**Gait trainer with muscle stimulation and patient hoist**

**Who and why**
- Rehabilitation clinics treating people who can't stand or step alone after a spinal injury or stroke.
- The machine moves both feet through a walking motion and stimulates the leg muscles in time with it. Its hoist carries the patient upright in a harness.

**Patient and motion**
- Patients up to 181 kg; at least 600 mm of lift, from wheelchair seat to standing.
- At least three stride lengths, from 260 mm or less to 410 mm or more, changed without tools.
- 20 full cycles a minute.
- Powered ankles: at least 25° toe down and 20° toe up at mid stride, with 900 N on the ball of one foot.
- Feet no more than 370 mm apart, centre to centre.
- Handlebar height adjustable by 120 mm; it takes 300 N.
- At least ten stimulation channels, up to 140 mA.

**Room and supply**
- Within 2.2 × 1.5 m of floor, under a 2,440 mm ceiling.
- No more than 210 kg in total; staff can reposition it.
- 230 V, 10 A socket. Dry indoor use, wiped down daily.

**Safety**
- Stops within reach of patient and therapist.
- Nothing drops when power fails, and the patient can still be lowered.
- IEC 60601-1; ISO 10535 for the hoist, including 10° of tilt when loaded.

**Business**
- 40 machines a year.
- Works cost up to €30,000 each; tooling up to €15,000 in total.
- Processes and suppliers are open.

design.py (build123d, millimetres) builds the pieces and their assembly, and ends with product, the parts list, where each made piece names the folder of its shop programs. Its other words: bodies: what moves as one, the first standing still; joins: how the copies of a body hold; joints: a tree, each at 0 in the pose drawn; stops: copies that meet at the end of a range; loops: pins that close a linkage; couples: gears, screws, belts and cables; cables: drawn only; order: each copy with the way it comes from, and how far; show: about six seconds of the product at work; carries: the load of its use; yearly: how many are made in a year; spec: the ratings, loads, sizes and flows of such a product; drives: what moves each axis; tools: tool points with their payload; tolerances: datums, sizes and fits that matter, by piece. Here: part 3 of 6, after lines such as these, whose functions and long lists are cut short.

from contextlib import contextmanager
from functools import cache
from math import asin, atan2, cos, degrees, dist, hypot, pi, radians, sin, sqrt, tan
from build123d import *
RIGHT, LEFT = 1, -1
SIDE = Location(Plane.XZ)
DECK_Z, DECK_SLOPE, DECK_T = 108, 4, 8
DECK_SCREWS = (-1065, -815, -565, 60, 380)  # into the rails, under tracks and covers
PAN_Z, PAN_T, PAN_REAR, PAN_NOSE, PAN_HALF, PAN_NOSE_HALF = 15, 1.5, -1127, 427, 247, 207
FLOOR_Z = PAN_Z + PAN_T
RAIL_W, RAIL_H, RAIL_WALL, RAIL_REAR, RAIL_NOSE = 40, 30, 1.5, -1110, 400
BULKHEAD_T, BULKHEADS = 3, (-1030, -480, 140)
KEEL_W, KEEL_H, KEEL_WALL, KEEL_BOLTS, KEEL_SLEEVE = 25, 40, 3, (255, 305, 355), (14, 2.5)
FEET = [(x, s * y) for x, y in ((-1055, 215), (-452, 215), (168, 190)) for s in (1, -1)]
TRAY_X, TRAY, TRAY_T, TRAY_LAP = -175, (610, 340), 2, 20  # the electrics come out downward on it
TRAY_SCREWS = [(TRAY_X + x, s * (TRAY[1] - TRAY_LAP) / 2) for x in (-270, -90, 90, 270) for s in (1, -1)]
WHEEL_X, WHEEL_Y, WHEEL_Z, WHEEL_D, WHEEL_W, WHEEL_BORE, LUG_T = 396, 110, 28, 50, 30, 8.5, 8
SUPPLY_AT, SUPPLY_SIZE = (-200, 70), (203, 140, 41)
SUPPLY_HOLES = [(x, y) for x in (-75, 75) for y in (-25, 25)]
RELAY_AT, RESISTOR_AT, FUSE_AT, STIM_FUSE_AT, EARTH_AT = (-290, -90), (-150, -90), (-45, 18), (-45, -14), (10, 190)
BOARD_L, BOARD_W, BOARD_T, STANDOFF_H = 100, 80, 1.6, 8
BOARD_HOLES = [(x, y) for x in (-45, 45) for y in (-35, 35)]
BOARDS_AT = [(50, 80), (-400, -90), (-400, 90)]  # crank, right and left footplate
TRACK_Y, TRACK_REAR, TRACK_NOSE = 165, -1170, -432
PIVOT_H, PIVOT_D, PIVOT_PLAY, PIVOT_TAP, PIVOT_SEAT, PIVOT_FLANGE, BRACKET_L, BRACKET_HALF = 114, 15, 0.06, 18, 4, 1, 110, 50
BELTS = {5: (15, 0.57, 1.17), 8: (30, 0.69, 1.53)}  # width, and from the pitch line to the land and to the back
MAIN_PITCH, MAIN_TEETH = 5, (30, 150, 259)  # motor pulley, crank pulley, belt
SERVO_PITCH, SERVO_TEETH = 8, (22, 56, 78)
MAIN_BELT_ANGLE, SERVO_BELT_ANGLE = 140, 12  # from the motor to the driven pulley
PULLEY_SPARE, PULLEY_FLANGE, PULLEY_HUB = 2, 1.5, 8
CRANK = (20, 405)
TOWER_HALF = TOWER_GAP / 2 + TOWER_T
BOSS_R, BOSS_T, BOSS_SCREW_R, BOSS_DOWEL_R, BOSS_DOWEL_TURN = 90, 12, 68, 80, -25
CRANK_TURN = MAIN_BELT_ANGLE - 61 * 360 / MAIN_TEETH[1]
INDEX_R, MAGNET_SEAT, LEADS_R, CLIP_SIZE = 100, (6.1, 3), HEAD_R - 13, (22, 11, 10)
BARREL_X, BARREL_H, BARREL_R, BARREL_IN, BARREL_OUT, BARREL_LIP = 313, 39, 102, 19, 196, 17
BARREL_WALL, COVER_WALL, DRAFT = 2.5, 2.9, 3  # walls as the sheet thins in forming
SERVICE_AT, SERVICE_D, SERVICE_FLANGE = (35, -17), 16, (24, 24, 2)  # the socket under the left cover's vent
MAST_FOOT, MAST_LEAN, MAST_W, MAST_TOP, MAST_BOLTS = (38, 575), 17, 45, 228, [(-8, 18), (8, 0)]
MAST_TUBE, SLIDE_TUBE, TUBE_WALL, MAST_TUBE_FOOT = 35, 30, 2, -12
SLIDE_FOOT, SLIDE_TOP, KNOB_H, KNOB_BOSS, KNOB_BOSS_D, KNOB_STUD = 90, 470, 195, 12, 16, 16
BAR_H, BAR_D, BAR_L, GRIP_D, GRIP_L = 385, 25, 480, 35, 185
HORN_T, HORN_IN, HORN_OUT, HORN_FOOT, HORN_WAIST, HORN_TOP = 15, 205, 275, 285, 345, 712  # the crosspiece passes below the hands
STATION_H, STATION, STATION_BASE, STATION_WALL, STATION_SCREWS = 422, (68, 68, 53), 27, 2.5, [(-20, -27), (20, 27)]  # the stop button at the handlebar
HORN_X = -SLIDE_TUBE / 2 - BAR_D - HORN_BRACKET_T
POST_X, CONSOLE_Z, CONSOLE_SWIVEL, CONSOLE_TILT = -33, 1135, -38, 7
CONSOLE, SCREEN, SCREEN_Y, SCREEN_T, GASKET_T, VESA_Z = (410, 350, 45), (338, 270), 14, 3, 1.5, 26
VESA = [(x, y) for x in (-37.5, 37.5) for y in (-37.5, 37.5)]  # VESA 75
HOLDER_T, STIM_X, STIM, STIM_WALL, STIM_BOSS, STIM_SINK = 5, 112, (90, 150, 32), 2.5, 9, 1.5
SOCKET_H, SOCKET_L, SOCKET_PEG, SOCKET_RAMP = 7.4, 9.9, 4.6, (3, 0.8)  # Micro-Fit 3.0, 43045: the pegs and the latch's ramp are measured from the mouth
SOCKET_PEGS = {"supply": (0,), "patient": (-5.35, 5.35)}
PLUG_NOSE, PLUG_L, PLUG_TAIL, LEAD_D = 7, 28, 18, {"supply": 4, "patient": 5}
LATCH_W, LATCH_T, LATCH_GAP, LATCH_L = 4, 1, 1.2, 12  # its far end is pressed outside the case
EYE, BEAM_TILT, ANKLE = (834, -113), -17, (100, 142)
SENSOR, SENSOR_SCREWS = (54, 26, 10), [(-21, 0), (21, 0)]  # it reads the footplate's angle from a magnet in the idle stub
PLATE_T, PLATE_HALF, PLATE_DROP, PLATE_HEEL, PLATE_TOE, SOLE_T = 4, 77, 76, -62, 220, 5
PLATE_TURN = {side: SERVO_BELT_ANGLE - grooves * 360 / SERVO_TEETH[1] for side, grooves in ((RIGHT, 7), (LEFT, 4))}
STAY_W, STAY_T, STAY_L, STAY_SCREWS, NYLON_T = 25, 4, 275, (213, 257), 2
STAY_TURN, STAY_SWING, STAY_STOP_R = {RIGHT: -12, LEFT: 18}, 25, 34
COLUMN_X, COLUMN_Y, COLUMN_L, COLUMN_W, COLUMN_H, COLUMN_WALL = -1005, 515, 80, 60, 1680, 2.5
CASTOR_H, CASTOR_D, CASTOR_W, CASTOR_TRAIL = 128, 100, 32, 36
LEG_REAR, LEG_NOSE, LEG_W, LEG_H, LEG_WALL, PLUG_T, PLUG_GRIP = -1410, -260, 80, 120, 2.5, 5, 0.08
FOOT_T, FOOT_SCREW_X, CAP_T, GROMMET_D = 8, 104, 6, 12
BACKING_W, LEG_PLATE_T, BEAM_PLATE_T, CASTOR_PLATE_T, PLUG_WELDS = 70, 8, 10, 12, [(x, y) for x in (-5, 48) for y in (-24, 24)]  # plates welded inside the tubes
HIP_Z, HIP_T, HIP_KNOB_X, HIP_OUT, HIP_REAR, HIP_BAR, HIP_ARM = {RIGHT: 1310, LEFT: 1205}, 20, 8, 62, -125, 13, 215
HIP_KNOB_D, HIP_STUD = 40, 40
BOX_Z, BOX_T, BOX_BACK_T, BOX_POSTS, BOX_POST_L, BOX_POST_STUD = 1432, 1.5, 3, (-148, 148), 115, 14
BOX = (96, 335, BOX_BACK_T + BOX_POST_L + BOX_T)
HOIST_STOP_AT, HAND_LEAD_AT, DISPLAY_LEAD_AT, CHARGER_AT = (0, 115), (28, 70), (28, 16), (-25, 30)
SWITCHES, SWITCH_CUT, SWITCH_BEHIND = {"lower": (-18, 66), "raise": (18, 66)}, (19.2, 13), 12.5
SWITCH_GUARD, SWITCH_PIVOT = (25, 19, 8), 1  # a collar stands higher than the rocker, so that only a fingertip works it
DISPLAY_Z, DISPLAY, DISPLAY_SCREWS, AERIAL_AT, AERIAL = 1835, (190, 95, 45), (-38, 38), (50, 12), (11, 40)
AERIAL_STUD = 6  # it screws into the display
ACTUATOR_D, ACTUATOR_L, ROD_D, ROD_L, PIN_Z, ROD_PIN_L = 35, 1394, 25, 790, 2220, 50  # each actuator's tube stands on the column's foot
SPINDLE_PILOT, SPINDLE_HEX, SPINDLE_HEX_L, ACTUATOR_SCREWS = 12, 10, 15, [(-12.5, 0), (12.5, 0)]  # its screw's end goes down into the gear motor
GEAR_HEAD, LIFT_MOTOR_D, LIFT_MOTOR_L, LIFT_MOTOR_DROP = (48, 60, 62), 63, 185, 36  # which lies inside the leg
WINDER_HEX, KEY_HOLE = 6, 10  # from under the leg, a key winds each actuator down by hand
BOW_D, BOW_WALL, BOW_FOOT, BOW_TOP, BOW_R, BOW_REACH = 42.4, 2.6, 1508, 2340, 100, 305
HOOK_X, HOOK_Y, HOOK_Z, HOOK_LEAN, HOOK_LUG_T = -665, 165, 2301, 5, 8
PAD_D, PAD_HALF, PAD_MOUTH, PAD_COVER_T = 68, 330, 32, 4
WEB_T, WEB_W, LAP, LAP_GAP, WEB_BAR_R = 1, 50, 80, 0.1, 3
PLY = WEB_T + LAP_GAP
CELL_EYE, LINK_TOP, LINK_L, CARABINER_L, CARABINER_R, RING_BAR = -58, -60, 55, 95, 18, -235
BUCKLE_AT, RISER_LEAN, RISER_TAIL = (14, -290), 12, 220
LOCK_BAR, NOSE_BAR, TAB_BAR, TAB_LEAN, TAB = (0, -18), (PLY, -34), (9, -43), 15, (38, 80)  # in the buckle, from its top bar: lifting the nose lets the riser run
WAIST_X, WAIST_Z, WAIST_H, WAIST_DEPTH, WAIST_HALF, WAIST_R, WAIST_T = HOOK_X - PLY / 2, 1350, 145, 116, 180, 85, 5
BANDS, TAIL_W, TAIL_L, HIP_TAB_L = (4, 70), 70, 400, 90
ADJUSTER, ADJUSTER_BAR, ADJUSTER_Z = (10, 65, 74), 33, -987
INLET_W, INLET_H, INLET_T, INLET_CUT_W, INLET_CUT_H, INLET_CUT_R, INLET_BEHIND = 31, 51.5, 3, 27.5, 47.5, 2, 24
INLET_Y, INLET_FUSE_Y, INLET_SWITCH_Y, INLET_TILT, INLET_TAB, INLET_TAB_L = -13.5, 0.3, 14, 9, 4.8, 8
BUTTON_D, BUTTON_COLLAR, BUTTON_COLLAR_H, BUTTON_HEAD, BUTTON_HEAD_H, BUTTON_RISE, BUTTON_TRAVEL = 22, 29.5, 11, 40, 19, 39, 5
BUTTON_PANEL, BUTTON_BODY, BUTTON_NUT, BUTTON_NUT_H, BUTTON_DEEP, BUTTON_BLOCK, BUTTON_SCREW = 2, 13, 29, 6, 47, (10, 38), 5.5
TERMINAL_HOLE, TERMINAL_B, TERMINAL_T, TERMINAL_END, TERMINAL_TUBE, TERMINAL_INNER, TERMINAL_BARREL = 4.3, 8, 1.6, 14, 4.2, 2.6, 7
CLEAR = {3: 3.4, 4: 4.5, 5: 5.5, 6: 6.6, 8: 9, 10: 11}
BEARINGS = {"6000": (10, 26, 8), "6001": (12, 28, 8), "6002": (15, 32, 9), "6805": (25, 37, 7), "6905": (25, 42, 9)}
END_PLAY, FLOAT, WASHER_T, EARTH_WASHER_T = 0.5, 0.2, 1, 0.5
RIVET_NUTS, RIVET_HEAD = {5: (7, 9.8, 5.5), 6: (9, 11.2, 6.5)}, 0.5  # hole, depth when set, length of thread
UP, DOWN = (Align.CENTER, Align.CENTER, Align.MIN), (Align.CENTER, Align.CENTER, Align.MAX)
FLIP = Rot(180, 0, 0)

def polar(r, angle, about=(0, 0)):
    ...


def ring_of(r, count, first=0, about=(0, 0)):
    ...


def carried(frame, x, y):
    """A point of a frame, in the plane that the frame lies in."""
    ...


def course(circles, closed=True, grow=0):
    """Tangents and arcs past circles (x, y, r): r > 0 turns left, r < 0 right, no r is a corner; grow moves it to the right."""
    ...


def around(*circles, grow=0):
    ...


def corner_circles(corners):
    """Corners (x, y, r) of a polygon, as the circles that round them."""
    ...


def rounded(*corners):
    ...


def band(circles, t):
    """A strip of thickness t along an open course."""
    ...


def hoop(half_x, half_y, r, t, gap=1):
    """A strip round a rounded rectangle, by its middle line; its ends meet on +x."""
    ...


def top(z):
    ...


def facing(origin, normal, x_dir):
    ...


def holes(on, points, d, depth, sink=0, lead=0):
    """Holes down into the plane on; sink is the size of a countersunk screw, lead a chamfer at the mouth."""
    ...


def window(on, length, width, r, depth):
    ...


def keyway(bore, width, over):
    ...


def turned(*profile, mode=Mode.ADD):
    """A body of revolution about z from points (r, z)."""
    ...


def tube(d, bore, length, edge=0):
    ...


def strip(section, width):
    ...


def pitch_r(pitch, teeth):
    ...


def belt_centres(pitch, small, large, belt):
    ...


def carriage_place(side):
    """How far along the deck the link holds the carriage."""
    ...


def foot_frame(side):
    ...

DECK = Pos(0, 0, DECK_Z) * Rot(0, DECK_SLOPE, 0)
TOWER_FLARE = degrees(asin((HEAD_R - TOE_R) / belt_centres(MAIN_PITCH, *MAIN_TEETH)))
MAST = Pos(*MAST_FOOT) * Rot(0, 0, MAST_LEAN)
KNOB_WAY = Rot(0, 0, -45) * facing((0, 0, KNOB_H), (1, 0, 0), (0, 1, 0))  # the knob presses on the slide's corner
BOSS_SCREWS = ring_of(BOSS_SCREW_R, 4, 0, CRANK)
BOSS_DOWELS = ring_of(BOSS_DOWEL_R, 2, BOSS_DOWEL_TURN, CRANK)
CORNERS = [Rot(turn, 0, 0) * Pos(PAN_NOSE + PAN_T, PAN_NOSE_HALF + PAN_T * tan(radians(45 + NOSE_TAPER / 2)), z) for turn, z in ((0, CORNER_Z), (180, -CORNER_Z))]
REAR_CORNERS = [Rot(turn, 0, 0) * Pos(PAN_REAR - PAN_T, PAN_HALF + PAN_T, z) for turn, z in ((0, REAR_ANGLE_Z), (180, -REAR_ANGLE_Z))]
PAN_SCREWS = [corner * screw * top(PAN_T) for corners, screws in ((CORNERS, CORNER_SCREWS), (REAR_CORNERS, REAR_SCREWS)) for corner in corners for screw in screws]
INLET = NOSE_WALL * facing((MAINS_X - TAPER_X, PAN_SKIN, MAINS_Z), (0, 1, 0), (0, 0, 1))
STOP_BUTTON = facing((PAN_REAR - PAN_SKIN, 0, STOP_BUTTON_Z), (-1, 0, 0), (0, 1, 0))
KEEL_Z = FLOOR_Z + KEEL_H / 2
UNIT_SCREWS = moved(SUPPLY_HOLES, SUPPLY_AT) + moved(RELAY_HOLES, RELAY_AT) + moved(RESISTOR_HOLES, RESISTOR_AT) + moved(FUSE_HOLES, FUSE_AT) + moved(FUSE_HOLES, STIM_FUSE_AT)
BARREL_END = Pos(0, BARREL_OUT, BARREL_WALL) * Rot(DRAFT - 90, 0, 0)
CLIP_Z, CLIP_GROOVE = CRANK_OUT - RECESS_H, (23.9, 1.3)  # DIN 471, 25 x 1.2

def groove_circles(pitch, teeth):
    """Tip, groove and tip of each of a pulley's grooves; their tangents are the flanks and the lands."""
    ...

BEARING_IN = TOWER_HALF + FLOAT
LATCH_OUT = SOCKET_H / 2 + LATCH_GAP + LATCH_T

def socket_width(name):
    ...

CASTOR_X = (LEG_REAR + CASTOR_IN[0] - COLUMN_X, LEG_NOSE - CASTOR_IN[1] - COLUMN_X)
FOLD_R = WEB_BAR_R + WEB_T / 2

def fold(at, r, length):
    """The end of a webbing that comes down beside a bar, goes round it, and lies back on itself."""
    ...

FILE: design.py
@cache
def make_hanger_loop():
    """An eye for each of two buckles, and three plies over the ring: its ends lap by 95, and both legs are stitched through."""
    ring, front, rear = (0, RING_BAR), BUCKLE_AT, (-BUCKLE_AT[0], BUCKLE_AT[1])
    middle, outer = (*ring, FOLD_R + 1.5 * WEB_T), (*ring, FOLD_R + 1.5 * WEB_T + PLY)
    start = course([(*front, FOLD_R - PLY), middle], False)[0] @ 0.3
    end = course([outer, (*rear, FOLD_R + PLY)], False)[0] @ 0.7
    return strip(band([(start.X, start.Y), middle, (*rear, FOLD_R), (*ring, -FOLD_R), (*front, FOLD_R), outer, (end.X, end.Y)], WEB_T), WEB_W)


@cache
def make_release_tab():
    width, length = TAB
    return strip(band([(-FOLD_R, length), *fold((0, 0), FOLD_R, length)], WEB_T), width)


@cache
def make_belt_tail():
    """It hangs from the belt's upper edge, over the buckles."""
    near, far = WEB_T / 2, ADJUSTER[0] + 3
    return strip(band(corner_circles([(near, 0), (near, -8, 3), (far, -15, 3), (far, -TAIL_L)]), WEB_T), TAIL_W)


# Standard parts

SCREW_KEYS = {"ISO4762": {4: 3, 5: 4, 6: 5, 8: 6, 10: 8}, "ISO7380": {3: 2, 4: 2.5, 5: 3, 6: 4, 8: 5}, "ISO10642": {4: 2.5, 5: 3, 6: 4, 8: 5}, "ISO4026": {5: 2.5, 6: 3, 8: 4}}
CAP_HEADS, BUTTON_HEADS = {4: 7, 5: 8.5, 6: 10, 8: 13, 10: 16}, {3: 5.7, 4: 7.6, 5: 9.5, 6: 10.5, 8: 14}
NUTS = {"ISO10511 M4": (7, 3.2, 5), "ISO7040 M5": (8, 4.7, 6.2), "ISO7040 M6": (10, 5.2, 7), "ISO7040 M8": (13, 6.8, 9.2), "ISO4035 M8x1": (13, 4, 0)}
RINGS = {"ISO7089 M5": (10, 5.3, WASHER_T), "ISO7089 M8": (16, 8.4, 1.6), "ISO7089 M10": (20, 10.5, 2), "STANDOFF M3x8": (4.2, 3, STANDOFF_H)}
CAP_NUT = (8, 4, 6, 10)  # DIN 1587 M5: across flats, and the heights of hexagon, thread and dome


def hexagon(flats, z, height, mode=Mode.ADD):
    with BuildSketch(Plane.XY.offset(z)) as section:
        RegularPolygon(flats / 2, 6, major_radius=False)
    extrude(section.sketch, height, mode=mode)


def make_screw(standard, d, length):
    r = d / 2
    if standard == "ISO4762":
        h = CAP_HEADS[d] / 2
        head = [(r, 0), (h, 0), (h, 0.9 * d), (0.9 * h, d), (0, d)]
    elif standard == "ISO7380":
        h = BUTTON_HEADS[d] / 2
        head = [(r, 0), (h, 0), (h, 0.08 * d), (0.8 * h, 0.33 * d), (0.42 * h, 0.55 * d), (0, 0.55 * d)]
    else:
        head = [(r, -0.62 * d), (1.12 * d, 0), (0, 0)] if standard == "ISO10642" else [(r, 0), (0, 0)]
    with BuildPart() as screw:
        turned((0, -length), (r - 0.4, -length), (r, 0.4 - length), *head)
        hexagon(SCREW_KEYS[standard][d], head[-1][1], -0.4 * d, Mode.SUBTRACT)
    return screw.part


def make_nut(name, d):
    flats, height, crown = NUTS[name]
    with BuildPart() as nut:
        hexagon(flats, 0, height)
        if crown:
            turned((0, height), (0.47 * flats, height), (0.47 * flats, crown, 1), (0, crown))
        holes(FLIP, [(0, 0)], d, 20)
    return nut.part


def make_dowel(d, length):
    with BuildPart() as dowel:
        Cylinder(d / 2, length, align=UP)
        chamfer(dowel.edges().filter_by(GeomType.CIRCLE), d / 10)
    return dowel.part


@cache
def standard(name):
    """A screw, nut, washer or dowel by its standard's name."""
    kind, size = name.split()
    d, *length = map(int, size.lstrip("M").split("x"))
    if kind == "ISO2338":
        return make_dowel(d, *length)
    if kind in SCREW_KEYS:
        return make_screw(kind, d, *length)
    return make_nut(name, d) if name in NUTS else tube(*RINGS[name])


@cache
def make_rod(d, length):
    with BuildPart() as rod:
        turned((0, -length), (d / 2 - 0.6, -length), (d / 2, 0.6 - length), (d / 2, 0), (0, 0))
    return rod.part


@cache
def make_rivet(d, grip):
    """As set, with a head at each end."""
    r, head, high = d / 2, 0.875 * d, 0.6 * d
    with BuildPart() as rivet:
        turned((0, -grip - high), (head, -grip - high, high - 0.1), (head, -grip), (r, -grip), (r, 0), (head, 0), (head, high, high - 0.1), (0, high))
    return rivet.part


@cache
def make_cap_nut():
    flats, height, threaded, dome = CAP_NUT
    with BuildPart() as nut:
        hexagon(flats, 0, height)
        turned((0, height), (3.8, height), (3.8, dome, 3.7), (0, dome))
        holes(FLIP, [(0, 0)], 5, threaded)
    return nut.part


@cache
def make_clinch_nut():
    with BuildPart() as nut:
        turned((2, -0.9), (2.7, -0.9), (2.7, 0), (3.95, 0), (3.95, 2), (2, 2))
    return nut.part


@cache
def make_rivet_nut(d, grip):
    """As set: the head flush with the sheet, the neck folded to a collar behind it."""
    hole, deep, threaded = RIVET_NUTS[d]
    r, neck = hole / 2, 0.58 * d
    with BuildPart() as nut:
        turned((neck, 0), (r + RIVET_HEAD, 0), (r, -RIVET_HEAD), (r, -grip), (1.35 * r, -grip), (1.35 * r, -grip - 1), (r, -grip - 1), (r, -deep), (d / 2, -deep), (d / 2, threaded - deep), (neck, threaded - deep))
    return nut.part


@cache
def make_charging_socket():
    with BuildPart() as socket:
        turned((0, -13), (3.25, -13), (3.25, -8), (4, -8), (4, 0), (5, 0), (5, 2), (2.85, 2), (2.85, -7.8), (1, -7.8), (1, 0.5), (0, 0.5))
    return socket.part


@cache
def make_cable_clip():
    height, width, length = CLIP_SIZE
    return strip(hoop(height / 2 - 0.6, width / 2 - 0.6, 1.5, 1.2), length)


@cache
def make_tapping_screw():
    with BuildPart() as screw:
        turned((0, -9.5), (0.3, -9.5), (1.45, -7.2), (1.45, 0), (2.75, 0), (2.75, 1.4), (1.8, 2.4), (0, 2.4))
        with Locations(top(2.4), top(2.4) * Rot(0, 0, 90)):
            Box(3, 0.7, 1.4, align=DOWN, mode=Mode.SUBTRACT)
    return screw.part


@cache
def make_bearing(name, ring):
    bore, outer, width = BEARINGS[name]
    race = bore + 0.32 * (outer - bore)
    if ring == "inner":
        return tube(race, bore, width)
    seal, rim = race / 2 + 0.1, outer / 2 - 2
    with BuildPart() as piece:
        turned((seal, 0.3), (rim, 0.3), (rim, 0), (outer / 2, 0), (outer / 2, width), (rim, width), (rim, width - 0.3), (seal, width - 0.3))
    return piece.part


@cache
def make_disc(d, height):
    with BuildPart() as disc:
        Cylinder(d / 2, height, align=UP)
    return disc.part


@cache
def make_sleeve(d, bore, length):
    return tube(d, bore, length)


@cache
def make_key(width, height, length):
    with BuildPart() as key:
        with BuildSketch():
            SlotOverall(length, width)
        extrude(amount=height)
    return key.part


@cache
def make_circlip():
    r = CLIP_GROOVE[0] / 2
    with BuildPart() as clip:
        with BuildSketch():
            with Locations((0.7, 0)):
                Circle(r + 2.4)
            with Locations((-r - 2.2, -3), (-r - 2.2, 3)):
                Circle(2.2)
                Circle(1, mode=Mode.SUBTRACT)
            Circle(r, mode=Mode.SUBTRACT)
            with Locations((-r, 0)):
                Rectangle(12, 1.6, mode=Mode.SUBTRACT)
        extrude(amount=1.2)
    return clip.part


@cache
def make_flanged_bush():
    bore, seat = PIVOT_D / 2, PIVOT_D / 2 + 1.02
    with BuildPart() as bush:
        turned((bore, -8), (seat, -8), (seat, 0), (11.5, 0), (11.5, PIVOT_FLANGE), (bore, PIVOT_FLANGE))
    return bush.part


PULLEYS = {5: (MAIN_TEETH[0], 51, 33, 14, 5, 2.3, 5), 8: (SERVO_TEETH[0], 60, 43, 16, 5, 2.3, 6)}  # by pitch: teeth, flange, hub, bore, key, its depth in the hub, set screw


@cache
def make_pulley(pitch):
    (teeth, flange, hub, bore, key, over, screw), face = PULLEYS[pitch], BELTS[pitch][0] + PULLEY_SPARE
    with BuildPart() as pulley:
        extrude(top(PULLEY_HUB + PULLEY_FLANGE) * around(*groove_circles(pitch, teeth)), face)
        with Locations(top(PULLEY_HUB), top(PULLEY_HUB + PULLEY_FLANGE + face)):
            Cylinder(flange / 2, PULLEY_FLANGE, align=UP)
        Cylinder(hub / 2, PULLEY_HUB, align=UP)
        Cylinder(bore / 2, 100, mode=Mode.SUBTRACT)
        keyway(bore, key, over)
        holes(facing((hub / 2, 0, PULLEY_HUB / 2), (1, 0, 0), (0, 1, 0)), [(0, 0)], screw, hub / 2)
    return pulley.part


@cache
def make_belt(pitch, small, large, teeth):
    r1, r2, c = pitch_r(pitch, small), pitch_r(pitch, large), belt_centres(pitch, small, large, teeth)
    lean, length, (width, land, back) = asin((r2 - r1) / c), teeth * pitch, BELTS[pitch]
    wrap_end, run = r2 * (pi / 2 + lean), c * cos(lean)

    def inside(s, depth):
        """The point s along the belt from the far side of the large pulley."""
        way, s = (1, s) if s <= length / 2 else (-1, length - s)
        if s <= wrap_end:
            x, y = polar(r2 - depth, degrees(s / r2), (c, 0))
        elif s <= wrap_end + run:
            x, y = polar(s - wrap_end, 180 + degrees(lean), polar(r2 - depth, 90 + degrees(lean), (c, 0)))
        else:
            x, y = polar(r1 - depth, 180 - degrees((length / 2 - s) / r1))
        return x, way * y, 0

    tooth = [(u * pitch, land + height * pitch) for u, height in ((-0.3, 0), (-0.16, 0.38), (0.16, 0.38), (0.3, 0))]
    bore = Wire.make_polygon([inside((k * pitch + u) % length, depth) for k in range(teeth) for u, depth in tooth])
    return strip(Face(around((0, 0, r1 + back), (c, 0, r2 + back)).outer_wire(), [bore]), width)

@cache
def make_gear_motor(d, length, pilot, pcd, first, shaft):
    """Planetary gearhead, motor and encoder in line, behind the face at z = 0."""
    r, head, cap = d / 2, -0.4 * length, 16 - length
    with BuildPart() as case:
        turned((0, -length), (r - 8, -length), (r - 6, 2 - length), (r - 6, cap), (r - 1, cap), (r - 1, head), (r, head), (r, 0), (pilot / 2, 0), (pilot / 2, 3), (0, 3))
        holes(top(3), [(0, 0)], shaft + 0.1, 23)
        holes(top(0), ring_of(pcd / 2, 4, first), 5, 12)
    return case.part


@cache
def make_motor_shaft(d, length, key, key_top, key_length):
    with BuildPart() as shaft:
        turned((0, -20), (d / 2, -20), (d / 2, length - 0.5), (d / 2 - 0.5, length), (0, length))
        with Locations((key_top / 2, 0, length - 0.5)):
            Box(key_top, key, key_length, align=DOWN)
    return shaft.part


@cache
def make_star_knob(d, stud):
    with BuildPart() as knob:
        with BuildSketch(Plane.XY.offset(0.25 * d)):
            Circle(d / 2)
            with PolarLocations(0.68 * d, 7):
                Circle(0.24 * d, mode=Mode.SUBTRACT)
        extrude(amount=0.35 * d)
        turned((0, 0), (0.6 * d, 0), (0.6 * d, 0.33 * d), (0.3 * d, 0.6 * d), (0, 0.6 * d), mode=Mode.INTERSECT)
        Cylinder(0.2 * d, 0.3 * d, align=UP)
        Cylinder(4, stud, align=DOWN)
    return knob.part


@cache
def make_round_knob(d, height, stud):
    with BuildPart() as knob:
        turned((0, -stud), (3, -stud), (3, 0), (7.5, 0), (7.5, 3), (d / 2, 5, 3), (d / 2, height, d / 4), (0, height))
    return knob.part


@cache
def make_rubber_foot():
    with BuildPart() as foot:
        turned((0, -PAN_Z), (14, -PAN_Z, 2), (17, 0), (3, 0), (3, 10), (0, 10))
    return foot.part


@cache
def make_grommet(hole, t):
    r = hole / 2
    with BuildPart() as grommet:
        turned((r - 2, -t - 1.5), (r + 0.2, -t - 1.5), (r + 0.8, -t), (r, -t), (r, 0), (r + 2.5, 0), (r + 2.5, 2, 1), (r - 2, 2, 1))
    return grommet.part


@cache
def make_grip():
    r, bore = GRIP_D / 2, 0.97 * BAR_D / 2
    with BuildPart() as grip:
        turned((bore, 0), (r, 0, 2), (r, GRIP_L + 4, 4), (0, GRIP_L + 4), (0, GRIP_L), (bore, GRIP_L))
    return grip.part


@cache
def make_gland():
    with BuildPart() as gland:
        turned((0, -8), (8, -8), (8, 0), (7.6, 0), (7.6, 5.5), (10.5, 5.5), (10.5, 20), (7.6, 25), (0, 25))
        hexagon(19, 0, 3.5)
        holes(top(25), [(0, 0)], 10, 33)
    return gland.part


# Bought units


@cache
def make_cased_unit(size, taps=(), r=3, thread=4):
    """A unit in a plain case that stands on z = 0, with tapped holes in its base."""
    with BuildPart() as unit:
        with BuildSketch():
            RectangleRounded(*size[:2], r)
        extrude(amount=size[2])
        chamfer(unit.faces().sort_by(Axis.Z)[-1].edges(), r / 3)
        if taps:
            holes(FLIP, taps, thread, 8)
    return unit.part


@cache
def make_angle_sensor():
    with BuildPart() as sensor:
        add(make_cased_unit(SENSOR))
        holes(top(SENSOR[2]), SENSOR_SCREWS, CLEAR[4], SENSOR[2])
    return sensor.part


@cache
def make_power_supply():
    length, width, height = SUPPLY_SIZE
    with BuildPart() as supply:
        Box(length, width, height, align=UP)
        with Locations((length / 2, 0, height)):
            Box(34, width - 4, 14, align=DOWN, mode=Mode.SUBTRACT)  # the row of terminals
        holes(top(height), [(-50, 0)], 56, 2)  # fan
        holes(FLIP, SUPPLY_HOLES, 4, 6)
    return supply.part


@cache
def make_mains_inlet():
    pins = [(-7, INLET_Y - 2), (7, INLET_Y - 2), (0, INLET_Y + 2)]
    with BuildPart() as inlet:
        with BuildSketch():
            RectangleRounded(INLET_W, INLET_H, 2)
        extrude(amount=INLET_T)
        with BuildSketch():
            RectangleRounded(INLET_CUT_W - 0.4, INLET_CUT_H - 0.4, INLET_CUT_R + 0.3)
        extrude(amount=-INLET_BEHIND)
        with BuildSketch(Plane.XY.offset(INLET_T)):  # IEC 60320 C14
            with Locations((0, INLET_Y)):
                Polygon((-12.3, -8.3), (12.3, -8.3), (12.3, 3.3), (7.3, 8.3), (-7.3, 8.3), (-12.3, 3.3), align=None)
        extrude(amount=-16.5, mode=Mode.SUBTRACT)
        with Locations(*[(x, y, INLET_T - 17) for x, y in pins]):
            Box(2, 4, 15.5, align=UP)
        with Locations(*[(x, y, -INLET_BEHIND) for x, y in pins + [(x, INLET_SWITCH_Y + y) for x in (-4, 4) for y in (-3.5, 3.5)]]):
            Box(0.8, INLET_TAB, 2 * INLET_TAB_L)
        with Locations((0, INLET_SWITCH_Y, INLET_T)):
            Box(19.2, 13, 18, mode=Mode.SUBTRACT)  # the rocker's well
        for s in (-1, 1):  # snaps that spring out behind the panel
            with BuildSketch(Plane.XZ):
                Polygon((s * (INLET_CUT_W / 2 - 0.5), -PAN_T - 0.1), (s * (INLET_CUT_W / 2 + 1), -PAN_T - 0.1), (s * (INLET_CUT_W / 2 - 0.5), -PAN_T - 7), align=None)
            extrude(amount=4, both=True)
        with BuildSketch(Plane.XY.offset(INLET_T)):  # fuse drawer
            with Locations((0, INLET_FUSE_Y)):
                Rectangle(24, 8)
                Rectangle(23, 7, mode=Mode.SUBTRACT)
            with Locations((0, INLET_FUSE_Y - 3)):
                Rectangle(7, 2)
        extrude(amount=-1.5, mode=Mode.SUBTRACT)
    return inlet.part


@cache
def make_switch_housing():
    (length, width), end = SWITCH_CUT, SWITCH_CUT[0] / 2 - 0.2
    with BuildPart() as housing:
        add(make_pane(*SWITCH_GUARD, 2))
        with BuildSketch():
            RectangleRounded(length - 0.3, width - 0.3, 0.5)
        extrude(amount=-SWITCH_BEHIND)
        window(top(SWITCH_GUARD[2]), length - 2.3, width - 1.7, 0.3, SWITCH_GUARD[2] + 5)  # the rocker's well
        window(top(SWITCH_GUARD[2]), SWITCH_GUARD[0] - 4, SWITCH_GUARD[1] - 4, 1, SWITCH_GUARD[2] - 2)
        with Locations(*[(x, y, -SWITCH_BEHIND) for x in (-7, 0, 7) for y in (-3, 3)]):
            Box(0.8, INLET_TAB, INLET_TAB_L, align=DOWN)
        for s in (-1, 1):  # snaps that spring out behind the panel
            with BuildSketch(Plane.XZ):
                Polygon((s * end, -BOX_T - 0.1), (s * (end + 0.9), -BOX_T - 0.1), (s * end, -8), align=None)
            extrude(amount=3, both=True)
    return housing.part


@cache
def make_switch_rocker():
    with BuildPart() as rocker:
        with BuildSketch(Plane.XZ):
            Polygon((-7.8, 3.2), (0, 1.8), (7.8, 3.2), (7.6, -2), (-7.6, -2), align=None)
        extrude(amount=5.5, both=True)
    return rocker.part


@cache
def make_mains_rocker():
    with BuildPart() as rocker:
        with BuildSketch(Plane.XZ):
            Polygon((-8.8, 3.2), (0, 1.8), (8.8, 3.2), (8.2, -3), (-8.2, -3), align=None)
        extrude(amount=6.3, both=True)
    return rocker.part


@cache
def make_stop_button():
    with BuildPart() as body:
        Cylinder(BUTTON_COLLAR / 2, BUTTON_COLLAR_H, align=UP)
        fillet(body.edges().group_by(Axis.Z)[-1], 1.2)
        Cylinder(BUTTON_D / 2, BUTTON_BODY, align=DOWN)
        with Locations(top(BUTTON_COLLAR_H)):
            Cylinder(0.41 * BUTTON_D + 0.15, 2 * BUTTON_TRAVEL + 2, mode=Mode.SUBTRACT)  # the head's stem slides here
    return body.part


@cache
def make_stop_button_head():
    with BuildPart() as head:
        with Locations(top(BUTTON_RISE)):
            Cylinder(BUTTON_HEAD / 2, BUTTON_HEAD_H, align=DOWN)
        fillet(head.edges().group_by(Axis.Z)[-1], BUTTON_HEAD_H / 2)
        fillet(head.edges().group_by(Axis.Z)[0], 1.5)
        with Locations(top(BUTTON_COLLAR_H - 0.8)):
            Cylinder(0.41 * BUTTON_D, BUTTON_RISE - BUTTON_COLLAR_H - 2, align=UP)
        with BuildSketch(Plane.XY.offset(BUTTON_RISE)):  # arrows that show the way to turn
            for a in (0, 120, 240):
                SlotArc(CenterArc((0, 0), 0.19 * BUTTON_HEAD, a, 60), 0.035 * BUTTON_HEAD)
                with Locations(Pos(*polar(0.19 * BUTTON_HEAD, a)) * Rot(0, 0, a + 30)):
                    RegularPolygon(0.07 * BUTTON_HEAD, 3)
        extrude(amount=-0.7, mode=Mode.SUBTRACT)
    return head.part


@cache
def make_stop_button_nut():
    with BuildPart() as nut:
        with Locations(top(-BUTTON_PANEL - BUTTON_NUT_H / 2)):
            Cylinder(BUTTON_NUT / 2, BUTTON_NUT_H)
            with PolarLocations(BUTTON_NUT / 2, 12):
                Cylinder(0.05 * BUTTON_NUT, BUTTON_NUT_H, mode=Mode.SUBTRACT)
            Cylinder(BUTTON_D / 2, BUTTON_NUT_H, mode=Mode.SUBTRACT)
    return nut.part


@cache
def make_stop_button_contacts():
    width, length = BUTTON_BLOCK
    with BuildPart() as contacts:
        with Locations(top(-BUTTON_BODY)):
            Box(BUTTON_COLLAR, BUTTON_COLLAR, 6, align=DOWN)
        fillet(contacts.edges().filter_by(Axis.Z), 2)
        with Locations((-width / 2, 0, -BUTTON_DEEP), (width / 2, 0, -BUTTON_DEEP)):
            Box(width - 0.3, length, BUTTON_DEEP - BUTTON_BODY - 6, align=UP)
            with Locations((0, -length / 2, 8), (0, length / 2, 8)):
                Box(4.5, 12, 4.5, mode=Mode.SUBTRACT)  # the wires go in at the blocks' ends
            with Locations((0, 5 - length / 2), (0, length / 2 - 5)):
                Cylinder(BUTTON_SCREW / 2 + 0.5, 6, mode=Mode.SUBTRACT)
                with Locations(top(1)):
                    Cylinder(BUTTON_SCREW / 2, 2.4, align=UP)
                    Box(BUTTON_SCREW, 1, 1.6, mode=Mode.SUBTRACT)
    return contacts.part


STATION_GLAND = facing((0, -STATION[1] / 2, STATION_BASE / 2), (0, -1, 0), (1, 0, 0))


@cache
def make_stop_station(part):
    w, h, t = STATION
    inside = (w - 2 * STATION_WALL, h - 2 * STATION_WALL, 3)
    with BuildPart() as case:
        if part == "base":
            add(make_pane(w, h, STATION_BASE, 5))
            window(top(STATION_BASE), *inside, STATION_BASE - STATION_WALL)
            holes(top(STATION_WALL), [(-x, y) for x, y in STATION_SCREWS], CLEAR[4], STATION_WALL)
            holes(STATION_GLAND, [(0, 0)], 16, STATION_WALL)
        else:
            add(top(STATION_BASE) * make_cased_unit((w, h, t - STATION_BASE), r=5))
            window(top(STATION_BASE) * FLIP, *inside, t - STATION_BASE - STATION_WALL)
            add(top(t) * make_stop_button())
    return case.part


@cache
def make_earth_terminal():
    barrel = Plane.YZ.offset(TERMINAL_END - TERMINAL_BARREL)
    with BuildPart() as lug:
        with BuildSketch():
            Circle(TERMINAL_B / 2)
            with Locations((TERMINAL_B / 4, 0)):
                Rectangle(TERMINAL_B / 2 + 0.2, TERMINAL_B)
            Circle(TERMINAL_HOLE / 2, mode=Mode.SUBTRACT)
        extrude(amount=TERMINAL_T)
        with BuildSketch(Plane.YZ.offset(TERMINAL_B / 2)):  # the flat palm opens into the tube
            with Locations((0, TERMINAL_T / 2)):
                RectangleRounded(TERMINAL_B, TERMINAL_T, 0.2 * TERMINAL_T)
        with BuildSketch(barrel):
            with Locations((0, TERMINAL_TUBE / 2)):
                RectangleRounded(TERMINAL_TUBE, TERMINAL_TUBE, TERMINAL_TUBE / 2 - 0.02)
        loft()
        with Locations(Location(barrel) * Pos(0, TERMINAL_TUBE / 2)):
            Cylinder(TERMINAL_TUBE / 2, TERMINAL_BARREL, align=UP)
            Cylinder(TERMINAL_INNER / 2, TERMINAL_BARREL, align=UP, mode=Mode.SUBTRACT)
        with Locations((TERMINAL_END - TERMINAL_BARREL + 1.3, 0, TERMINAL_TUBE)):
            Cylinder(0.8, TERMINAL_TUBE, mode=Mode.SUBTRACT)  # to see that the wire is home
    return lug.part


@cache
def make_board_socket(name):
    """Its mouth is at z = 0, the board on +y, and the ramp for the plug's latch on -y."""
    (ramp, high), side = SOCKET_RAMP, SOCKET_H / 2
    with BuildPart() as socket:
        Box(socket_width(name), SOCKET_H, SOCKET_L, align=DOWN)
        window(top(0), socket_width(name) - 3.8, SOCKET_H - 1.6, 0.3, PLUG_NOSE + 0.3)
        extrude(Plane.YZ * rounded((-side, -0.5), (-side - high, -ramp), (-side, -ramp)), LATCH_W / 2 - 0.5, both=True)
        with Locations(*[facing((x, side, -SOCKET_PEG), (0, 1, 0), (1, 0, 0)) for x in SOCKET_PEGS[name]]):
            Cylinder(1.45, 3, align=UP)
    return socket.part


@cache
def make_lead_plug(name):
    """Moulded on its lead, with a sleeve against kinks. Its shoulder stops on the socket's mouth, and its latch rocks on a web and hooks behind the socket's ramp."""
    side, hook = SOCKET_H / 2, -SOCKET_RAMP[0] - 0.1
    under = side + LATCH_GAP
    latch = [(-side - 0.1, hook), (-under, hook), (-under, 2), (-side, 2), (-side, 3), (-under, 3), (-under, LATCH_L), (-LATCH_OUT - 1, LATCH_L), (-LATCH_OUT - 1, LATCH_L - 4),
             (-LATCH_OUT, LATCH_L - 5), (-LATCH_OUT, hook - 2), (-under, hook - 2), (-side - 0.1, hook - 0.5)]
    with BuildPart() as plug:
        add(make_cased_unit((socket_width(name), SOCKET_H, PLUG_L), r=1))
        with BuildSketch():
            RectangleRounded(socket_width(name) - 4, SOCKET_H - 1.8, 0.3)
        extrude(amount=-PLUG_NOSE)
        extrude(Plane.YZ * rounded(*latch), LATCH_W / 2, both=True)
        turned((0, PLUG_L), (3.3, PLUG_L), (3, PLUG_L + PLUG_TAIL), (0, PLUG_L + PLUG_TAIL))
        holes(top(PLUG_L + PLUG_TAIL), [(0, 0)], LEAD_D[name], PLUG_L + PLUG_TAIL)
    return plug.part


@cache
def make_service_socket():
    r = SERVICE_D / 2 - 0.1
    with BuildPart() as socket:
        add(make_pane(*SERVICE_FLANGE, 2))
        turned((0, -18), (r, -18), (r, -BARREL_WALL - 4), (r + 0.6, -BARREL_WALL - 0.1), (r, -BARREL_WALL - 0.1), (r, 0), (0, 0))
        window(top(SERVICE_FLANGE[2]), 9.9, 6.9, 0.3, 13)  # RJ12
    return socket.part


@cache
def make_inline_plug():
    with BuildPart() as plug:
        turned((0, 0), (6, 0), (10, 22), (10, 40), (12, 40), (12, 58), (10, 58), (10, 78), (6, 100), (0, 100))
    return plug.part


SLIDE_END = carried(MAST, 0, SLIDE_TOP)
POST_D_SWIVEL, POST_FOOT = 24, SLIDE_END[1] + 18


@cache
def make_mount_base():
    """The swivel mount's socket, arm and post, about the top of the mast."""
    reach, lean = POST_X - SLIDE_END[0], Rot(0, -MAST_LEAN, 0)
    with BuildPart() as base:
        with Locations(lean * top(8)):
            Box(40, 40, 50, align=DOWN)
        extrude(top(-18) * around((0, 0, 19), (reach, 0, 19)), 36)
        with Locations((reach, 0, 18)):
            Cylinder(POST_D_SWIVEL / 2, CONSOLE_Z - POST_FOOT, align=UP)
        with Locations(lean):
            Box(SLIDE_TUBE + 0.2, SLIDE_TUBE + 0.2, 50, align=DOWN, mode=Mode.SUBTRACT)
        holes(lean * facing((0, 20, -28), (0, 1, 0), (1, 0, 0)), [(0, 0)], 6, 6)
    return base.part


CONSOLE_LEAN = Rot(0, -CONSOLE_TILT, 0) * Location(Plane.YZ)


@cache
def make_mount_head():
    with BuildPart() as head:
        with Locations(top(POST_FOOT - CONSOLE_Z)):
            Cylinder(17, CONSOLE_Z - POST_FOOT + 20, align=UP)
        with Locations(CONSOLE_LEAN * top(VESA_Z)):
            Box(92, 92, 4, align=DOWN)
            Box(26, 40, VESA_Z, align=DOWN)
        holes(top(POST_FOOT - CONSOLE_Z) * FLIP, [(0, 0)], POST_D_SWIVEL + 0.04, CONSOLE_Z - POST_FOOT + 1)
        holes(CONSOLE_LEAN * top(VESA_Z), VESA, CLEAR[4], 4)
    return head.part


SCREEN_SEAT = [size + 2 * GASKET_T for size in SCREEN]


@cache
def make_screen_gasket():
    with BuildPart() as gasket:
        add(make_pane(*SCREEN_SEAT, SCREEN_T + GASKET_T, 2 + GASKET_T))
        window(top(SCREEN_T + GASKET_T), *SCREEN, 2, SCREEN_T)
        window(top(GASKET_T), SCREEN[0] - 12, SCREEN[1] - 12, 2, GASKET_T)
    return gasket.part


@cache
def make_console():
    w, h, t = CONSOLE
    with BuildPart() as case:
        with BuildSketch():
            RectangleRounded(w, h, 16)
        extrude(amount=t)
        fillet(case.faces().sort_by(Axis.Z)[-1].edges(), 5)
        chamfer(case.faces().sort_by(Axis.Z)[0].edges(), 12)
        window(Pos(0, SCREEN_Y, t), *SCREEN_SEAT, 2 + GASKET_T, SCREEN_T + GASKET_T)
        with Locations((0, 38 - h / 2, t)):
            Box(w, 1.5, 1, align=DOWN, mode=Mode.SUBTRACT)  # the seam of the chin
        for s in (1, -1):
            window(Pos(s * 108, 13 - h / 2, t), 150, 14, 3, 2)  # speakers
        window(Pos(0, 13 - h / 2, t), 58, 14, 3, 1)  # the keys between them
        holes(FLIP, VESA, 4, 10)
    return case.part


@cache
def make_pane(w, h, t, r):
    with BuildPart() as pane:
        with BuildSketch():
            RectangleRounded(w, h, r)
        extrude(amount=t)
    return pane.part


@cache
def make_castor(part):
    axle = (CASTOR_TRAIL, CASTOR_D / 2 - CASTOR_H)
    hub = Pos(axle[0], 0, axle[1]) * Rot(90, 0, 0)
    with BuildPart() as castor:
        if part == "head":
            turned((0, -10), (8.5, -10), (8.5, -7.9), (6, -7.9), (6, -5), (25, -5), (25, 0, 2.5), (6, 0), (6, 25), (0, 25))
        elif part == "fork":
            with Locations(top(-5.2)):
                Cylinder(25, 2.5, align=DOWN)
            for y in (18, -20.5):
                extrude(Plane.XZ.offset(y) * around((-14, -5.2), (*axle, 10), (14, -5.2)), 2.5)
            extrude(Plane.XZ * band([(axle[0] - 8, axle[1] + 54), (*axle, -54), (98, axle[1] + 38)], 3), 18, both=True)  # brake pedal
            extrude(Plane.XZ.offset(18) * around((8, -30), (axle[0] + 6, -27), (axle[0] + 6, -22), (8, -12)), 2.5)
            with Locations(hub):
                Cylinder(4, 46)
            holes(top(0), [(0, 0)], 12.2, 10)
        else:
            with Locations(hub):
                Cylinder(CASTOR_D / 2, CASTOR_W)
                fillet(castor.edges().filter_by(GeomType.CIRCLE), 7)
                Cylinder(37, CASTOR_W, mode=Mode.SUBTRACT)
                Cylinder(37, CASTOR_W / 2)
                Cylinder(9, CASTOR_W + 3.6)
                Cylinder(4.1, 40, mode=Mode.SUBTRACT)
    return castor.part


@cache
def make_tube_plug(w, h, wall):
    with BuildPart() as plug:
        with BuildSketch():
            RectangleRounded(w, h, 1.5 * wall)
        extrude(amount=PLUG_T)
        chamfer(plug.faces().sort_by(Axis.Z)[-1].edges(), 2)
        with BuildSketch():
            RectangleRounded(w - 2 * wall + PLUG_GRIP, h - 2 * wall + PLUG_GRIP, 2)
            RectangleRounded(w - 2 * wall - 4, h - 2 * wall - 4, 1, mode=Mode.SUBTRACT)
        extrude(amount=-14)
    return plug.part


@cache
def make_round_plug():
    r = BOW_D / 2
    with BuildPart() as plug:
        turned((r - BOW_WALL - 2, -14), (r - BOW_WALL + PLUG_GRIP / 2, -14), (r - BOW_WALL + PLUG_GRIP / 2, 0), (r, 0), (r, PLUG_T, 3), (0, PLUG_T), (0, 0), (r - BOW_WALL - 2, 0))
    return plug.part


MOTOR_SEAT = FOOT_T + LEG_WALL + LEG_PLATE_T  # from the tube's foot down to its gear motor


@cache
def make_actuator(part):
    """The tube, with the thrust bearing in its foot, stands on z = 0; the rod is drawn about its pin's hole."""
    with BuildPart() as actuator:
        if part == "body":
            turned((0, -MOTOR_SEAT), (SPINDLE_PILOT / 2, -MOTOR_SEAT), (SPINDLE_PILOT / 2, 0), (ACTUATOR_D / 2, 0), (ACTUATOR_D / 2, ACTUATOR_L - 1), (ACTUATOR_D / 2 - 1, ACTUATOR_L), (0, ACTUATOR_L))
            hexagon(SPINDLE_HEX, -MOTOR_SEAT, -SPINDLE_HEX_L)
            holes(top(ACTUATOR_L), [(0, 0)], ROD_D + 0.1, ROD_L - 15)
            holes(FLIP, ACTUATOR_SCREWS, 5, 14)
        else:
            turned((0, -ROD_L), (ROD_D / 2, -ROD_L), (ROD_D / 2, -15), (15, -15), (15, 15), (0, 15))
            holes(SIDE * top(20), [(0, 0)], 8.1, 40)
    return actuator.part


@cache
def make_actuator_motor():
    """Bevel head under z = 0, and planetary stage, motor and encoder in line along x."""
    r, (length, _, height) = LIFT_MOTOR_D / 2, GEAR_HEAD
    with BuildPart() as motor:
        add(top(-height) * make_cased_unit(GEAR_HEAD, r=6))
        with Locations(facing((length / 2, 0, -LIFT_MOTOR_DROP), (1, 0, 0), (0, 1, 0))):
            Cylinder(r - 8, LIFT_MOTOR_L, align=UP)
            with Locations(top(45)):
                Cylinder(r, LIFT_MOTOR_L - 60, align=UP)
        hexagon(SPINDLE_HEX + 0.1, 0, -SPINDLE_HEX_L - 1, Mode.SUBTRACT)
        hexagon(WINDER_HEX, -height, 8, Mode.SUBTRACT)
        holes(top(0), ACTUATOR_SCREWS, CLEAR[5], height)
    return motor.part


AERIAL_SEAT = facing((AERIAL_AT[0], DISPLAY[1] / 2, AERIAL_AT[1]), (0, 1, 0), (1, 0, 0))


@cache
def make_weight_display():
    with BuildPart() as display:
        add(make_cased_unit(DISPLAY, r=8))
        window(Pos(0, 5, DISPLAY[2]), 100, 28, 2, 2)
        holes(top(DISPLAY[2]), [(0, y) for y in DISPLAY_SCREWS], CLEAR[5], DISPLAY[2])
        holes(AERIAL_SEAT, [(0, 0)], 6, AERIAL_STUD + 2)
    return display.part


@cache
def make_aerial():
    d, length = AERIAL
    with BuildPart() as aerial:
        turned((0, -AERIAL_STUD), (3, -AERIAL_STUD), (3, 0), (d / 2, 0), (d / 2, length, d / 2 - 1), (0, length))
    return aerial.part


@cache
def make_hand_control():
    with BuildPart() as handset:
        add(make_cased_unit((48, 125, 20), r=14))
        with Locations((0, 32, 20), (0, 4, 20)):
            Cylinder(9, 2, align=UP)
    return handset.part


@cache
def make_box_post():
    with BuildPart() as piece:
        hexagon(8, 0, BOX_POST_L)
        Cylinder(2.5, BOX_POST_STUD, align=DOWN)
        holes(top(BOX_POST_L), [(0, 0)], 5, 12)
    return piece.part


@cache
def make_bow_pad():
    with BuildPart() as pad:
        with BuildSketch(Plane.XZ):
            Circle(PAD_D / 2)
            Circle(BOW_D / 2, mode=Mode.SUBTRACT)
            with Locations((0, -PAD_D / 2)):
                Rectangle(PAD_MOUTH, PAD_D, mode=Mode.SUBTRACT)
        extrude(amount=PAD_HALF, both=True)
    return pad.part


@cache
def make_load_cell():
    with BuildPart() as cell:
        with Locations(top(11)):
            Box(22, 28, 54, align=DOWN)
            Box(HOOK_LUG_T + 0.4, 28, 28, align=DOWN, mode=Mode.SUBTRACT)
        extrude(Plane.XZ * around((0, CELL_EYE, 13), (11, -40), (-11, -40)), 4, both=True)
        holes(SIDE * top(4), [(0, CELL_EYE)], 14, 8)
        holes(facing((11, 0, 0), (1, 0, 0), (0, 1, 0)), [(0, 0)], 8.2, 22)
    return cell.part


def wire(circles, d, closed=True):
    path = Wire([Plane.YZ * edge for edge in course(circles, closed)])
    with BuildPart() as ring:
        sweep(Face(Wire.make_circle(d / 2, Plane(path @ 0, z_dir=path % 0))), path)
    return ring.part


@cache
def make_cell_link():
    r = 11.5
    return wire([(0, -r, r), (0, r - LINK_L, r)], 7)


GATE = (-CARABINER_R - 4, CARABINER_R + 4 - CARABINER_L)


@cache
def make_carabiner():
    r = CARABINER_R
    return wire([(-r, GATE[1]), (0, r - CARABINER_L, r), (0, -r, r), (-r, GATE[0])], 9, closed=False)


@cache
def make_carabiner_gate():
    with BuildPart() as gate:
        with Locations((0, -CARABINER_R, sum(GATE) / 2)):
            Cylinder(4.5, GATE[0] - GATE[1])
            Cylinder(6, 28)  # locking sleeve
    return gate.part


CARABINER_TOP = LINK_TOP - LINK_L + 8.1
RING_TOP = CARABINER_TOP - CARABINER_L + 7.6


@cache
def make_delta_ring():
    return wire([(0, RING_TOP - 10, 10), (-WEB_W / 2, RING_BAR + 7, 7), (WEB_W / 2, RING_BAR + 7, 7)], 2 * WEB_BAR_R)


@cache
def make_riser_buckle():
    with BuildPart() as buckle:
        with Locations((0, 0), LOCK_BAR, NOSE_BAR, TAB_BAR):
            Cylinder(WEB_BAR_R, WEB_W + 8)
        with BuildSketch(Plane.YZ.offset(-4)):
            with Locations(*[(TAB_BAR[1] / 2, s * (WEB_W / 2 + 11)) for s in (1, -1)]):
                RectangleRounded(56, 20, 5)
                RectangleRounded(40, 8, 2, mode=Mode.SUBTRACT)
        extrude(amount=17)
    return buckle.part


@cache
def make_strap_adjuster():
    """Drawn shut, with its inner face at x = 0 and a bar at each end."""
    t, width, length = ADJUSTER
    with BuildPart() as adjuster:
        with BuildSketch(Plane.YZ):
            RectangleRounded(length, width, 3)
            with Locations((-length / 2, 0), (length / 2, 0)):
                Rectangle(24, WEB_W + 1, mode=Mode.SUBTRACT)
            with Locations((0, -width / 2), (0, width / 2)):
                SlotOverall(24, 8, mode=Mode.SUBTRACT)  # where the fingers press its catches
        extrude(amount=t)
        with Locations((t, 16, 0)):
            Box(1.5, 1, width, mode=Mode.SUBTRACT)  # the seam between its halves
        with Locations(*[(WEB_BAR_R + WEB_T, s * ADJUSTER_BAR, 0) for s in (1, -1)]):
            Cylinder(WEB_BAR_R, width - 2)
    return adjuster.part


# Assembly: each copy's place and body, in the order in which they go together
# Screws and studs without a lock nut go in with thread locker, except those in plastics, on covers and on clamping knobs.

AT, BODIES, JOINS, ORDER, STANDARD = {}, {"frame": []}, [], [], {}
OPEN = [ORDER]
X, Y, Z = Vector(1, 0, 0), Vector(0, 1, 0), Vector(0, 0, 1)
NAME = {RIGHT: "right", LEFT: "left"}


def numbers(v):
    return [round(c, 4) + 0 for c in v]


def point(frame, x=0, y=0, z=0):
    return (frame * Pos(x, y, z)).position


def heading(frame, x=0, y=0, z=1):
    return (point(frame, x, y, z) - frame.position).normalized()


def spots(frame, points):
    return [frame * Pos(x, y) for x, y in points]


def outward(frame, side, x, y, z):
    """A place z from the middle plane on that side, with its own z pointing away from it."""
    return frame * Pos(x, y, side * z) * (Pos() if side == RIGHT else FLIP)


def copy_of(name, place, body):
    AT.setdefault(name, []).append(place)
    BODIES.setdefault(body, []).append(copy := f"{name}-{len(AT[name])}")
    return copy


def step(copies, way, travel, **words):
    OPEN[-1].append({"put": copies, **(words or ({"from": numbers(way), "travel": travel} if OPEN[-1] else {}))})


def put(name, *places, body="frame", way=None, travel=50, joined=None, **words):
    """Copies of one piece; each comes along its own z, unless a way is given. joined: (copy, how)."""
    ways = {}
    copies = [copy_of(name, place, body) for place in places]
    for copy, place in zip(copies, places):
        ways.setdefault(tuple(numbers(heading(place) if way is None else way)), []).append(copy)
        if joined:
            JOINS.append([copy, *joined])
    for direction, same in ways.items():
        step(same, direction, travel, **words)
    return copies[0] if len(copies) == 1 else copies


def fasten(name, size, *places, **words):
    STANDARD[name] = size
    return put(name, *places, **{"travel": 12 + (int(size.split("x")[1]) if "x" in size else 15), **words})


def fasten_on_washers(name, size, *places, **words):
    fasten("Washer", "ISO7089 M5", *places, **words)
    fasten(name, size, *[place * top(WASHER_T) for place in places], **words)


def put_unit(*parts, way=None, travel=50, **words):
    """The parts (name, place, body) of one bought unit."""
    step(copies := [copy_of(*part) for part in parts], way, travel, **words)
    return copies


def put_bearing(name, place, inner, outer, way, travel=20):
    return put_unit((f"{name} inner ring", place, inner), (f"{name} outer ring", place, outer), way=way, travel=travel)


@contextmanager
def aside(name, way, travel):
    """What is built by itself first, and then goes in as one."""
    OPEN.append([])
    yield
    ORDER.append({"group": name, "steps": OPEN.pop()})
    step(["@" + name], way, travel)


def weld(copy, *others):
    JOINS.extend([copy, other, "weld"] for other in others)


def link_to(copy, *others):
    JOINS.extend([copy, other, "linked"] for other in others)


DECK_UP, DECK_FORWARD = heading(DECK), heading(DECK, 1, 0, 0)
FLOOR, TRAY_Z = top(FLOOR_Z), PAN_Z - TRAY_T
CRANK_FRAME = SIDE * Pos(*CRANK) * Rot(0, 0, CRANK_TURN)
ARMS = {RIGHT: CRANK_FRAME, LEFT: CRANK_FRAME * Rot(0, 180, 0)}
MAST_UP = heading(SIDE * MAST, 0, 1, 0)
MAST_AXIS = SIDE * MAST * Rot(-90, 0, 0)
MAST_KNOB = MAST_AXIS * KNOB_WAY
STOP_STATION = SIDE * MAST * Pos(HORN_X - HORN_T, STATION_H) * Rot(0, -90, 0)
SWIVEL = Pos(POST_X, 0, CONSOLE_Z) * Rot(0, 0, CONSOLE_SWIVEL)
PANEL = SWIVEL * CONSOLE_LEAN
STIMULATORS = [PANEL * Pos(s * STIM_X, 0, VESA_Z) * Rot(0, 180, 0) for s in (LEFT, RIGHT)]
BOARDS = [Pos(*at, TRAY_Z + STANDOFF_H) * Rot(0, 0, 180 * (k > 0)) for k, at in enumerate(BOARDS_AT)]
INLINE_PLUG = Pos(-84, -4, 620) * Rot(2, 0, 0)
INDEX_SENSOR, REAR_EDGE = polar(INDEX_R, 200, CRANK), MAIN_BELT_ANGLE + 90 + TOWER_FLARE
CLIPS = [(REAR_EDGE, 285), (REAR_EDGE, 150), (REAR_EDGE, 30), (180, 0), (150, 0)]  # they keep the leads off the belt
CARRIAGES = {s: DECK * Pos(carriage_place(s), -s * TRACK_Y) for s in NAME}
FEET_UNITS = {s: foot_frame(s) for s in NAME}
PLATES = {s: FEET_UNITS[s] * Pos(*ANKLE, s * TRACK_Y) * Rot(0, 0, PLATE_TURN[s]) for s in NAME}
STAYS = {s: PLATES[s] * top(-s * (PLATE_HALF - PLATE_T - NYLON_T - STAY_T / 2)) * Rot(0, 0, STAY_TURN[s]) for s in NAME}
CUFFS = {s: STAYS[s] * facing((0, 0, s * STAY_T / 2), (0, 1, 0), (-s, 0, 0)) for s in NAME}
COLUMNS = {s: Pos(COLUMN_X, -s * COLUMN_Y) for s in NAME}
CASTORS = [COLUMNS[s] * Pos(x, 0, CASTOR_H) * Rot(0, 0, turn) for s in NAME for x, turn in zip(CASTOR_X, (-85, 110) if s == RIGHT else (150, 150))]
HIPS = {s: COLUMNS[s] * top(HIP_Z[s] + HIP_T / 2) * (Pos() if s == RIGHT else FLIP) for s in NAME}
HIP_KNOBS = {s: HIPS[s] * SIDE * Pos(HIP_KNOB_X, 0, COLUMN_W / 2 + HIP_STUD) for s in NAME}
HANGERS = {s: Pos(HOOK_X, -s * HOOK_Y, HOOK_Z) * Rot(s * HOOK_LEAN, 0, 0) for s in NAME}
HIP_TABS = {s: Pos(WAIST_X, -s * (WAIST_HALF + 2 * WEB_T + WEB_BAR_R), WAIST_Z + BANDS[0] + WEB_W / 2) * Rot(0, 0, -s * 90) for s in NAME}
BOX_FRAME, DISPLAY_FRAME = (facing((COLUMN_X, COLUMN_Y + COLUMN_W / 2, z), (0, 1, 0), (-1, 0, 0)) for z in (BOX_Z, DISPLAY_Z))
HAND_CONTROL, HOIST_STOP = BOX_FRAME * facing((BOX[0] / 2, 40, HAND_LEAD_AT[1]), (1, 0, 0), (0, 0, -1)), BOX_FRAME * Pos(*HOIST_STOP_AT, BOX[2])
SERVICE_SOCKET = DECK * Pos(BARREL_X, 0) * BARREL_END * Pos(*SERVICE_AT)
ROCKER = INLET * Pos(0, INLET_SWITCH_Y, INLET_T - 1) * Rot(0, -INLET_TILT, 0)
BOX_SWITCHES = {f"{name} switch": BOX_FRAME * Pos(*at, BOX[2]) * Rot(0, 0, 90) for name, at in SWITCHES.items()}
SWITCH_ROCKER = top(SWITCH_PIVOT) * Rot(0, -INLET_TILT, 0)


def from_below(points, z):
    return [Pos(x, y, z) * FLIP for x, y in points]


def put_stop_button(place, name):
    put_unit(("Stop button", place, "frame"), ("Stop button head", place, name), way=heading(place), travel=50)
    put("Stop button nut", place * top(BUTTON_PANEL - PAN_T), way=-heading(place), travel=20)
    put("Stop button contacts", place, way=-heading(place), travel=10)

def build_base():
    pan = put("Base pan", Pos())
    put("Tray nut", *spots(FLOOR, TRAY_SCREWS), travel=200, joined=(pan, "press"))
    put("Corner angle", *CORNERS, way=Z, travel=60)
    put("Rear angle", *REAR_CORNERS, way=Z, travel=180)
    fasten("Corner screw", "ISO7380 M4x6", *PAN_SCREWS)
    keel = put("Keel", top(KEEL_Z), joined=(pan, "weld"))
    put("Keel sleeve", *[SIDE * Pos(x, KEEL_Z, -KEEL_W / 2) for x in KEEL_BOLTS])
    ribs = [put(f"{name} bulkhead", facing((x, 0, 0), (1, 0, 0), (0, 1, 0)), way=Z, travel=200, joined=(pan, "weld")) for name, x in zip(("Rear", "Middle", "Front"), BULKHEADS)]
    weld(keel, ribs[-1])
    for k, block in enumerate(put("Foot block", *spots(FLOOR, FEET), travel=200, joined=(pan, "weld"))):
        weld(block, ribs[k // 2])
    for y in (-TRACK_Y, TRACK_Y):
        weld(rail := put("Base rail", DECK * Pos(0, y, -DECK_T - RAIL_H / 2)), *ribs)
        put("Rail nut", *[DECK * Pos(x, y, -DECK_T) for x in DECK_SCREWS], joined=(rail, "stake"))
    wheel, fork = SIDE * Pos(WHEEL_X, WHEEL_Z), (WHEEL_W + 1) / 2
    put("Roller lug", *[wheel * top(s * WHEEL_Y + z) for s in NAME for z in (fork, -fork - LUG_T)], way=Z, travel=80, joined=(pan, "weld"))
    for s in NAME:
        put("Transport roller", wheel * top(s * WHEEL_Y - WHEEL_W / 2), body=f"{NAME[s]} transport roller", way=Z, travel=80)
        fasten("Roller bolt", "ISO4762 M8x60", outward(wheel, s, 0, 0, WHEEL_Y - fork - LUG_T) * FLIP, path=[[0, s * 61, 0], [0, 0, 100]])
        fasten("Roller nut", "ISO7040 M8", outward(wheel, s, 0, 0, WHEEL_Y + fork + LUG_T), path=[[0, -s * 15, 0], [-90, 0, 0], [0, s * 40, 0], [0, 0, 100]])
    put("Rubber foot", *spots(top(PAN_Z), FEET), way=-Z, travel=12)
    fasten("Earth screw", "ISO7380 M4x10", *from_below([EARTH_AT], PAN_Z))
    put("Earth washer", FLOOR * Pos(*EARTH_AT), travel=10)
    put("Earth terminal", FLOOR * Pos(*EARTH_AT, EARTH_WASHER_T), travel=10)
    fasten("Earth nut", "ISO10511 M4", FLOOR * Pos(*EARTH_AT, EARTH_WASHER_T + TERMINAL_T), travel=10)
    inlet, _ = put_unit(("Mains inlet", INLET, "frame"), ("Mains rocker", ROCKER, "mains switch"), way=heading(INLET), travel=50)
    JOINS.append([inlet, pan, "snap"])
    put_stop_button(STOP_BUTTON, "stop button")


def build_tray():
    with aside("tray", -Z, 50):
        tray = put("Service tray", top(TRAY_Z))
        fasten("Board standoff", "STANDOFF M3x8", *[p * top(-STANDOFF_H) for board in BOARDS for p in spots(board, BOARD_HOLES)], way=-Z, travel=10, joined=(tray, "press"))
        put("Drive board", *BOARDS)
        fasten("Board screw", "ISO7380 M3x6", *[p for board in BOARDS for p in spots(board * top(BOARD_T), BOARD_HOLES)])
        for name, at in (("Power supply", SUPPLY_AT), ("Stop relay", RELAY_AT), ("Brake resistor", RESISTOR_AT), ("Console fuse", FUSE_AT), ("Stimulator fuse", STIM_FUSE_AT)):
            put(name, Pos(*at, PAN_Z))
        fasten("Floor screw", "ISO7380 M4x6", *from_below(UNIT_SCREWS, TRAY_Z))
    fasten("Floor screw", "ISO7380 M4x6", *from_below(TRAY_SCREWS, TRAY_Z))


def put_mast_plate(s):
    with aside(f"{NAME[s]} mast plate", -s * Y, 80):
        plate = put(f"{NAME[s].title()} mast plate", SIDE * MAST * top(s * TOWER_HALF))
        put_bearing("Crank bearing", outward(SIDE, s, *CRANK, BEARING_IN), "crank", "frame", s * Y)
    fasten_on_washers("Boss screw", "ISO7380 M5x20", *[outward(SIDE, s, x, y, TOWER_HALF + BOSS_T) for x, y in BOSS_SCREWS])
    fasten("Boss dowel", "ISO2338 6x16", *[outward(SIDE, s, x, y, TOWER_HALF + BOSS_T - 16) for x, y in BOSS_DOWELS], joined=(plate, "press"))
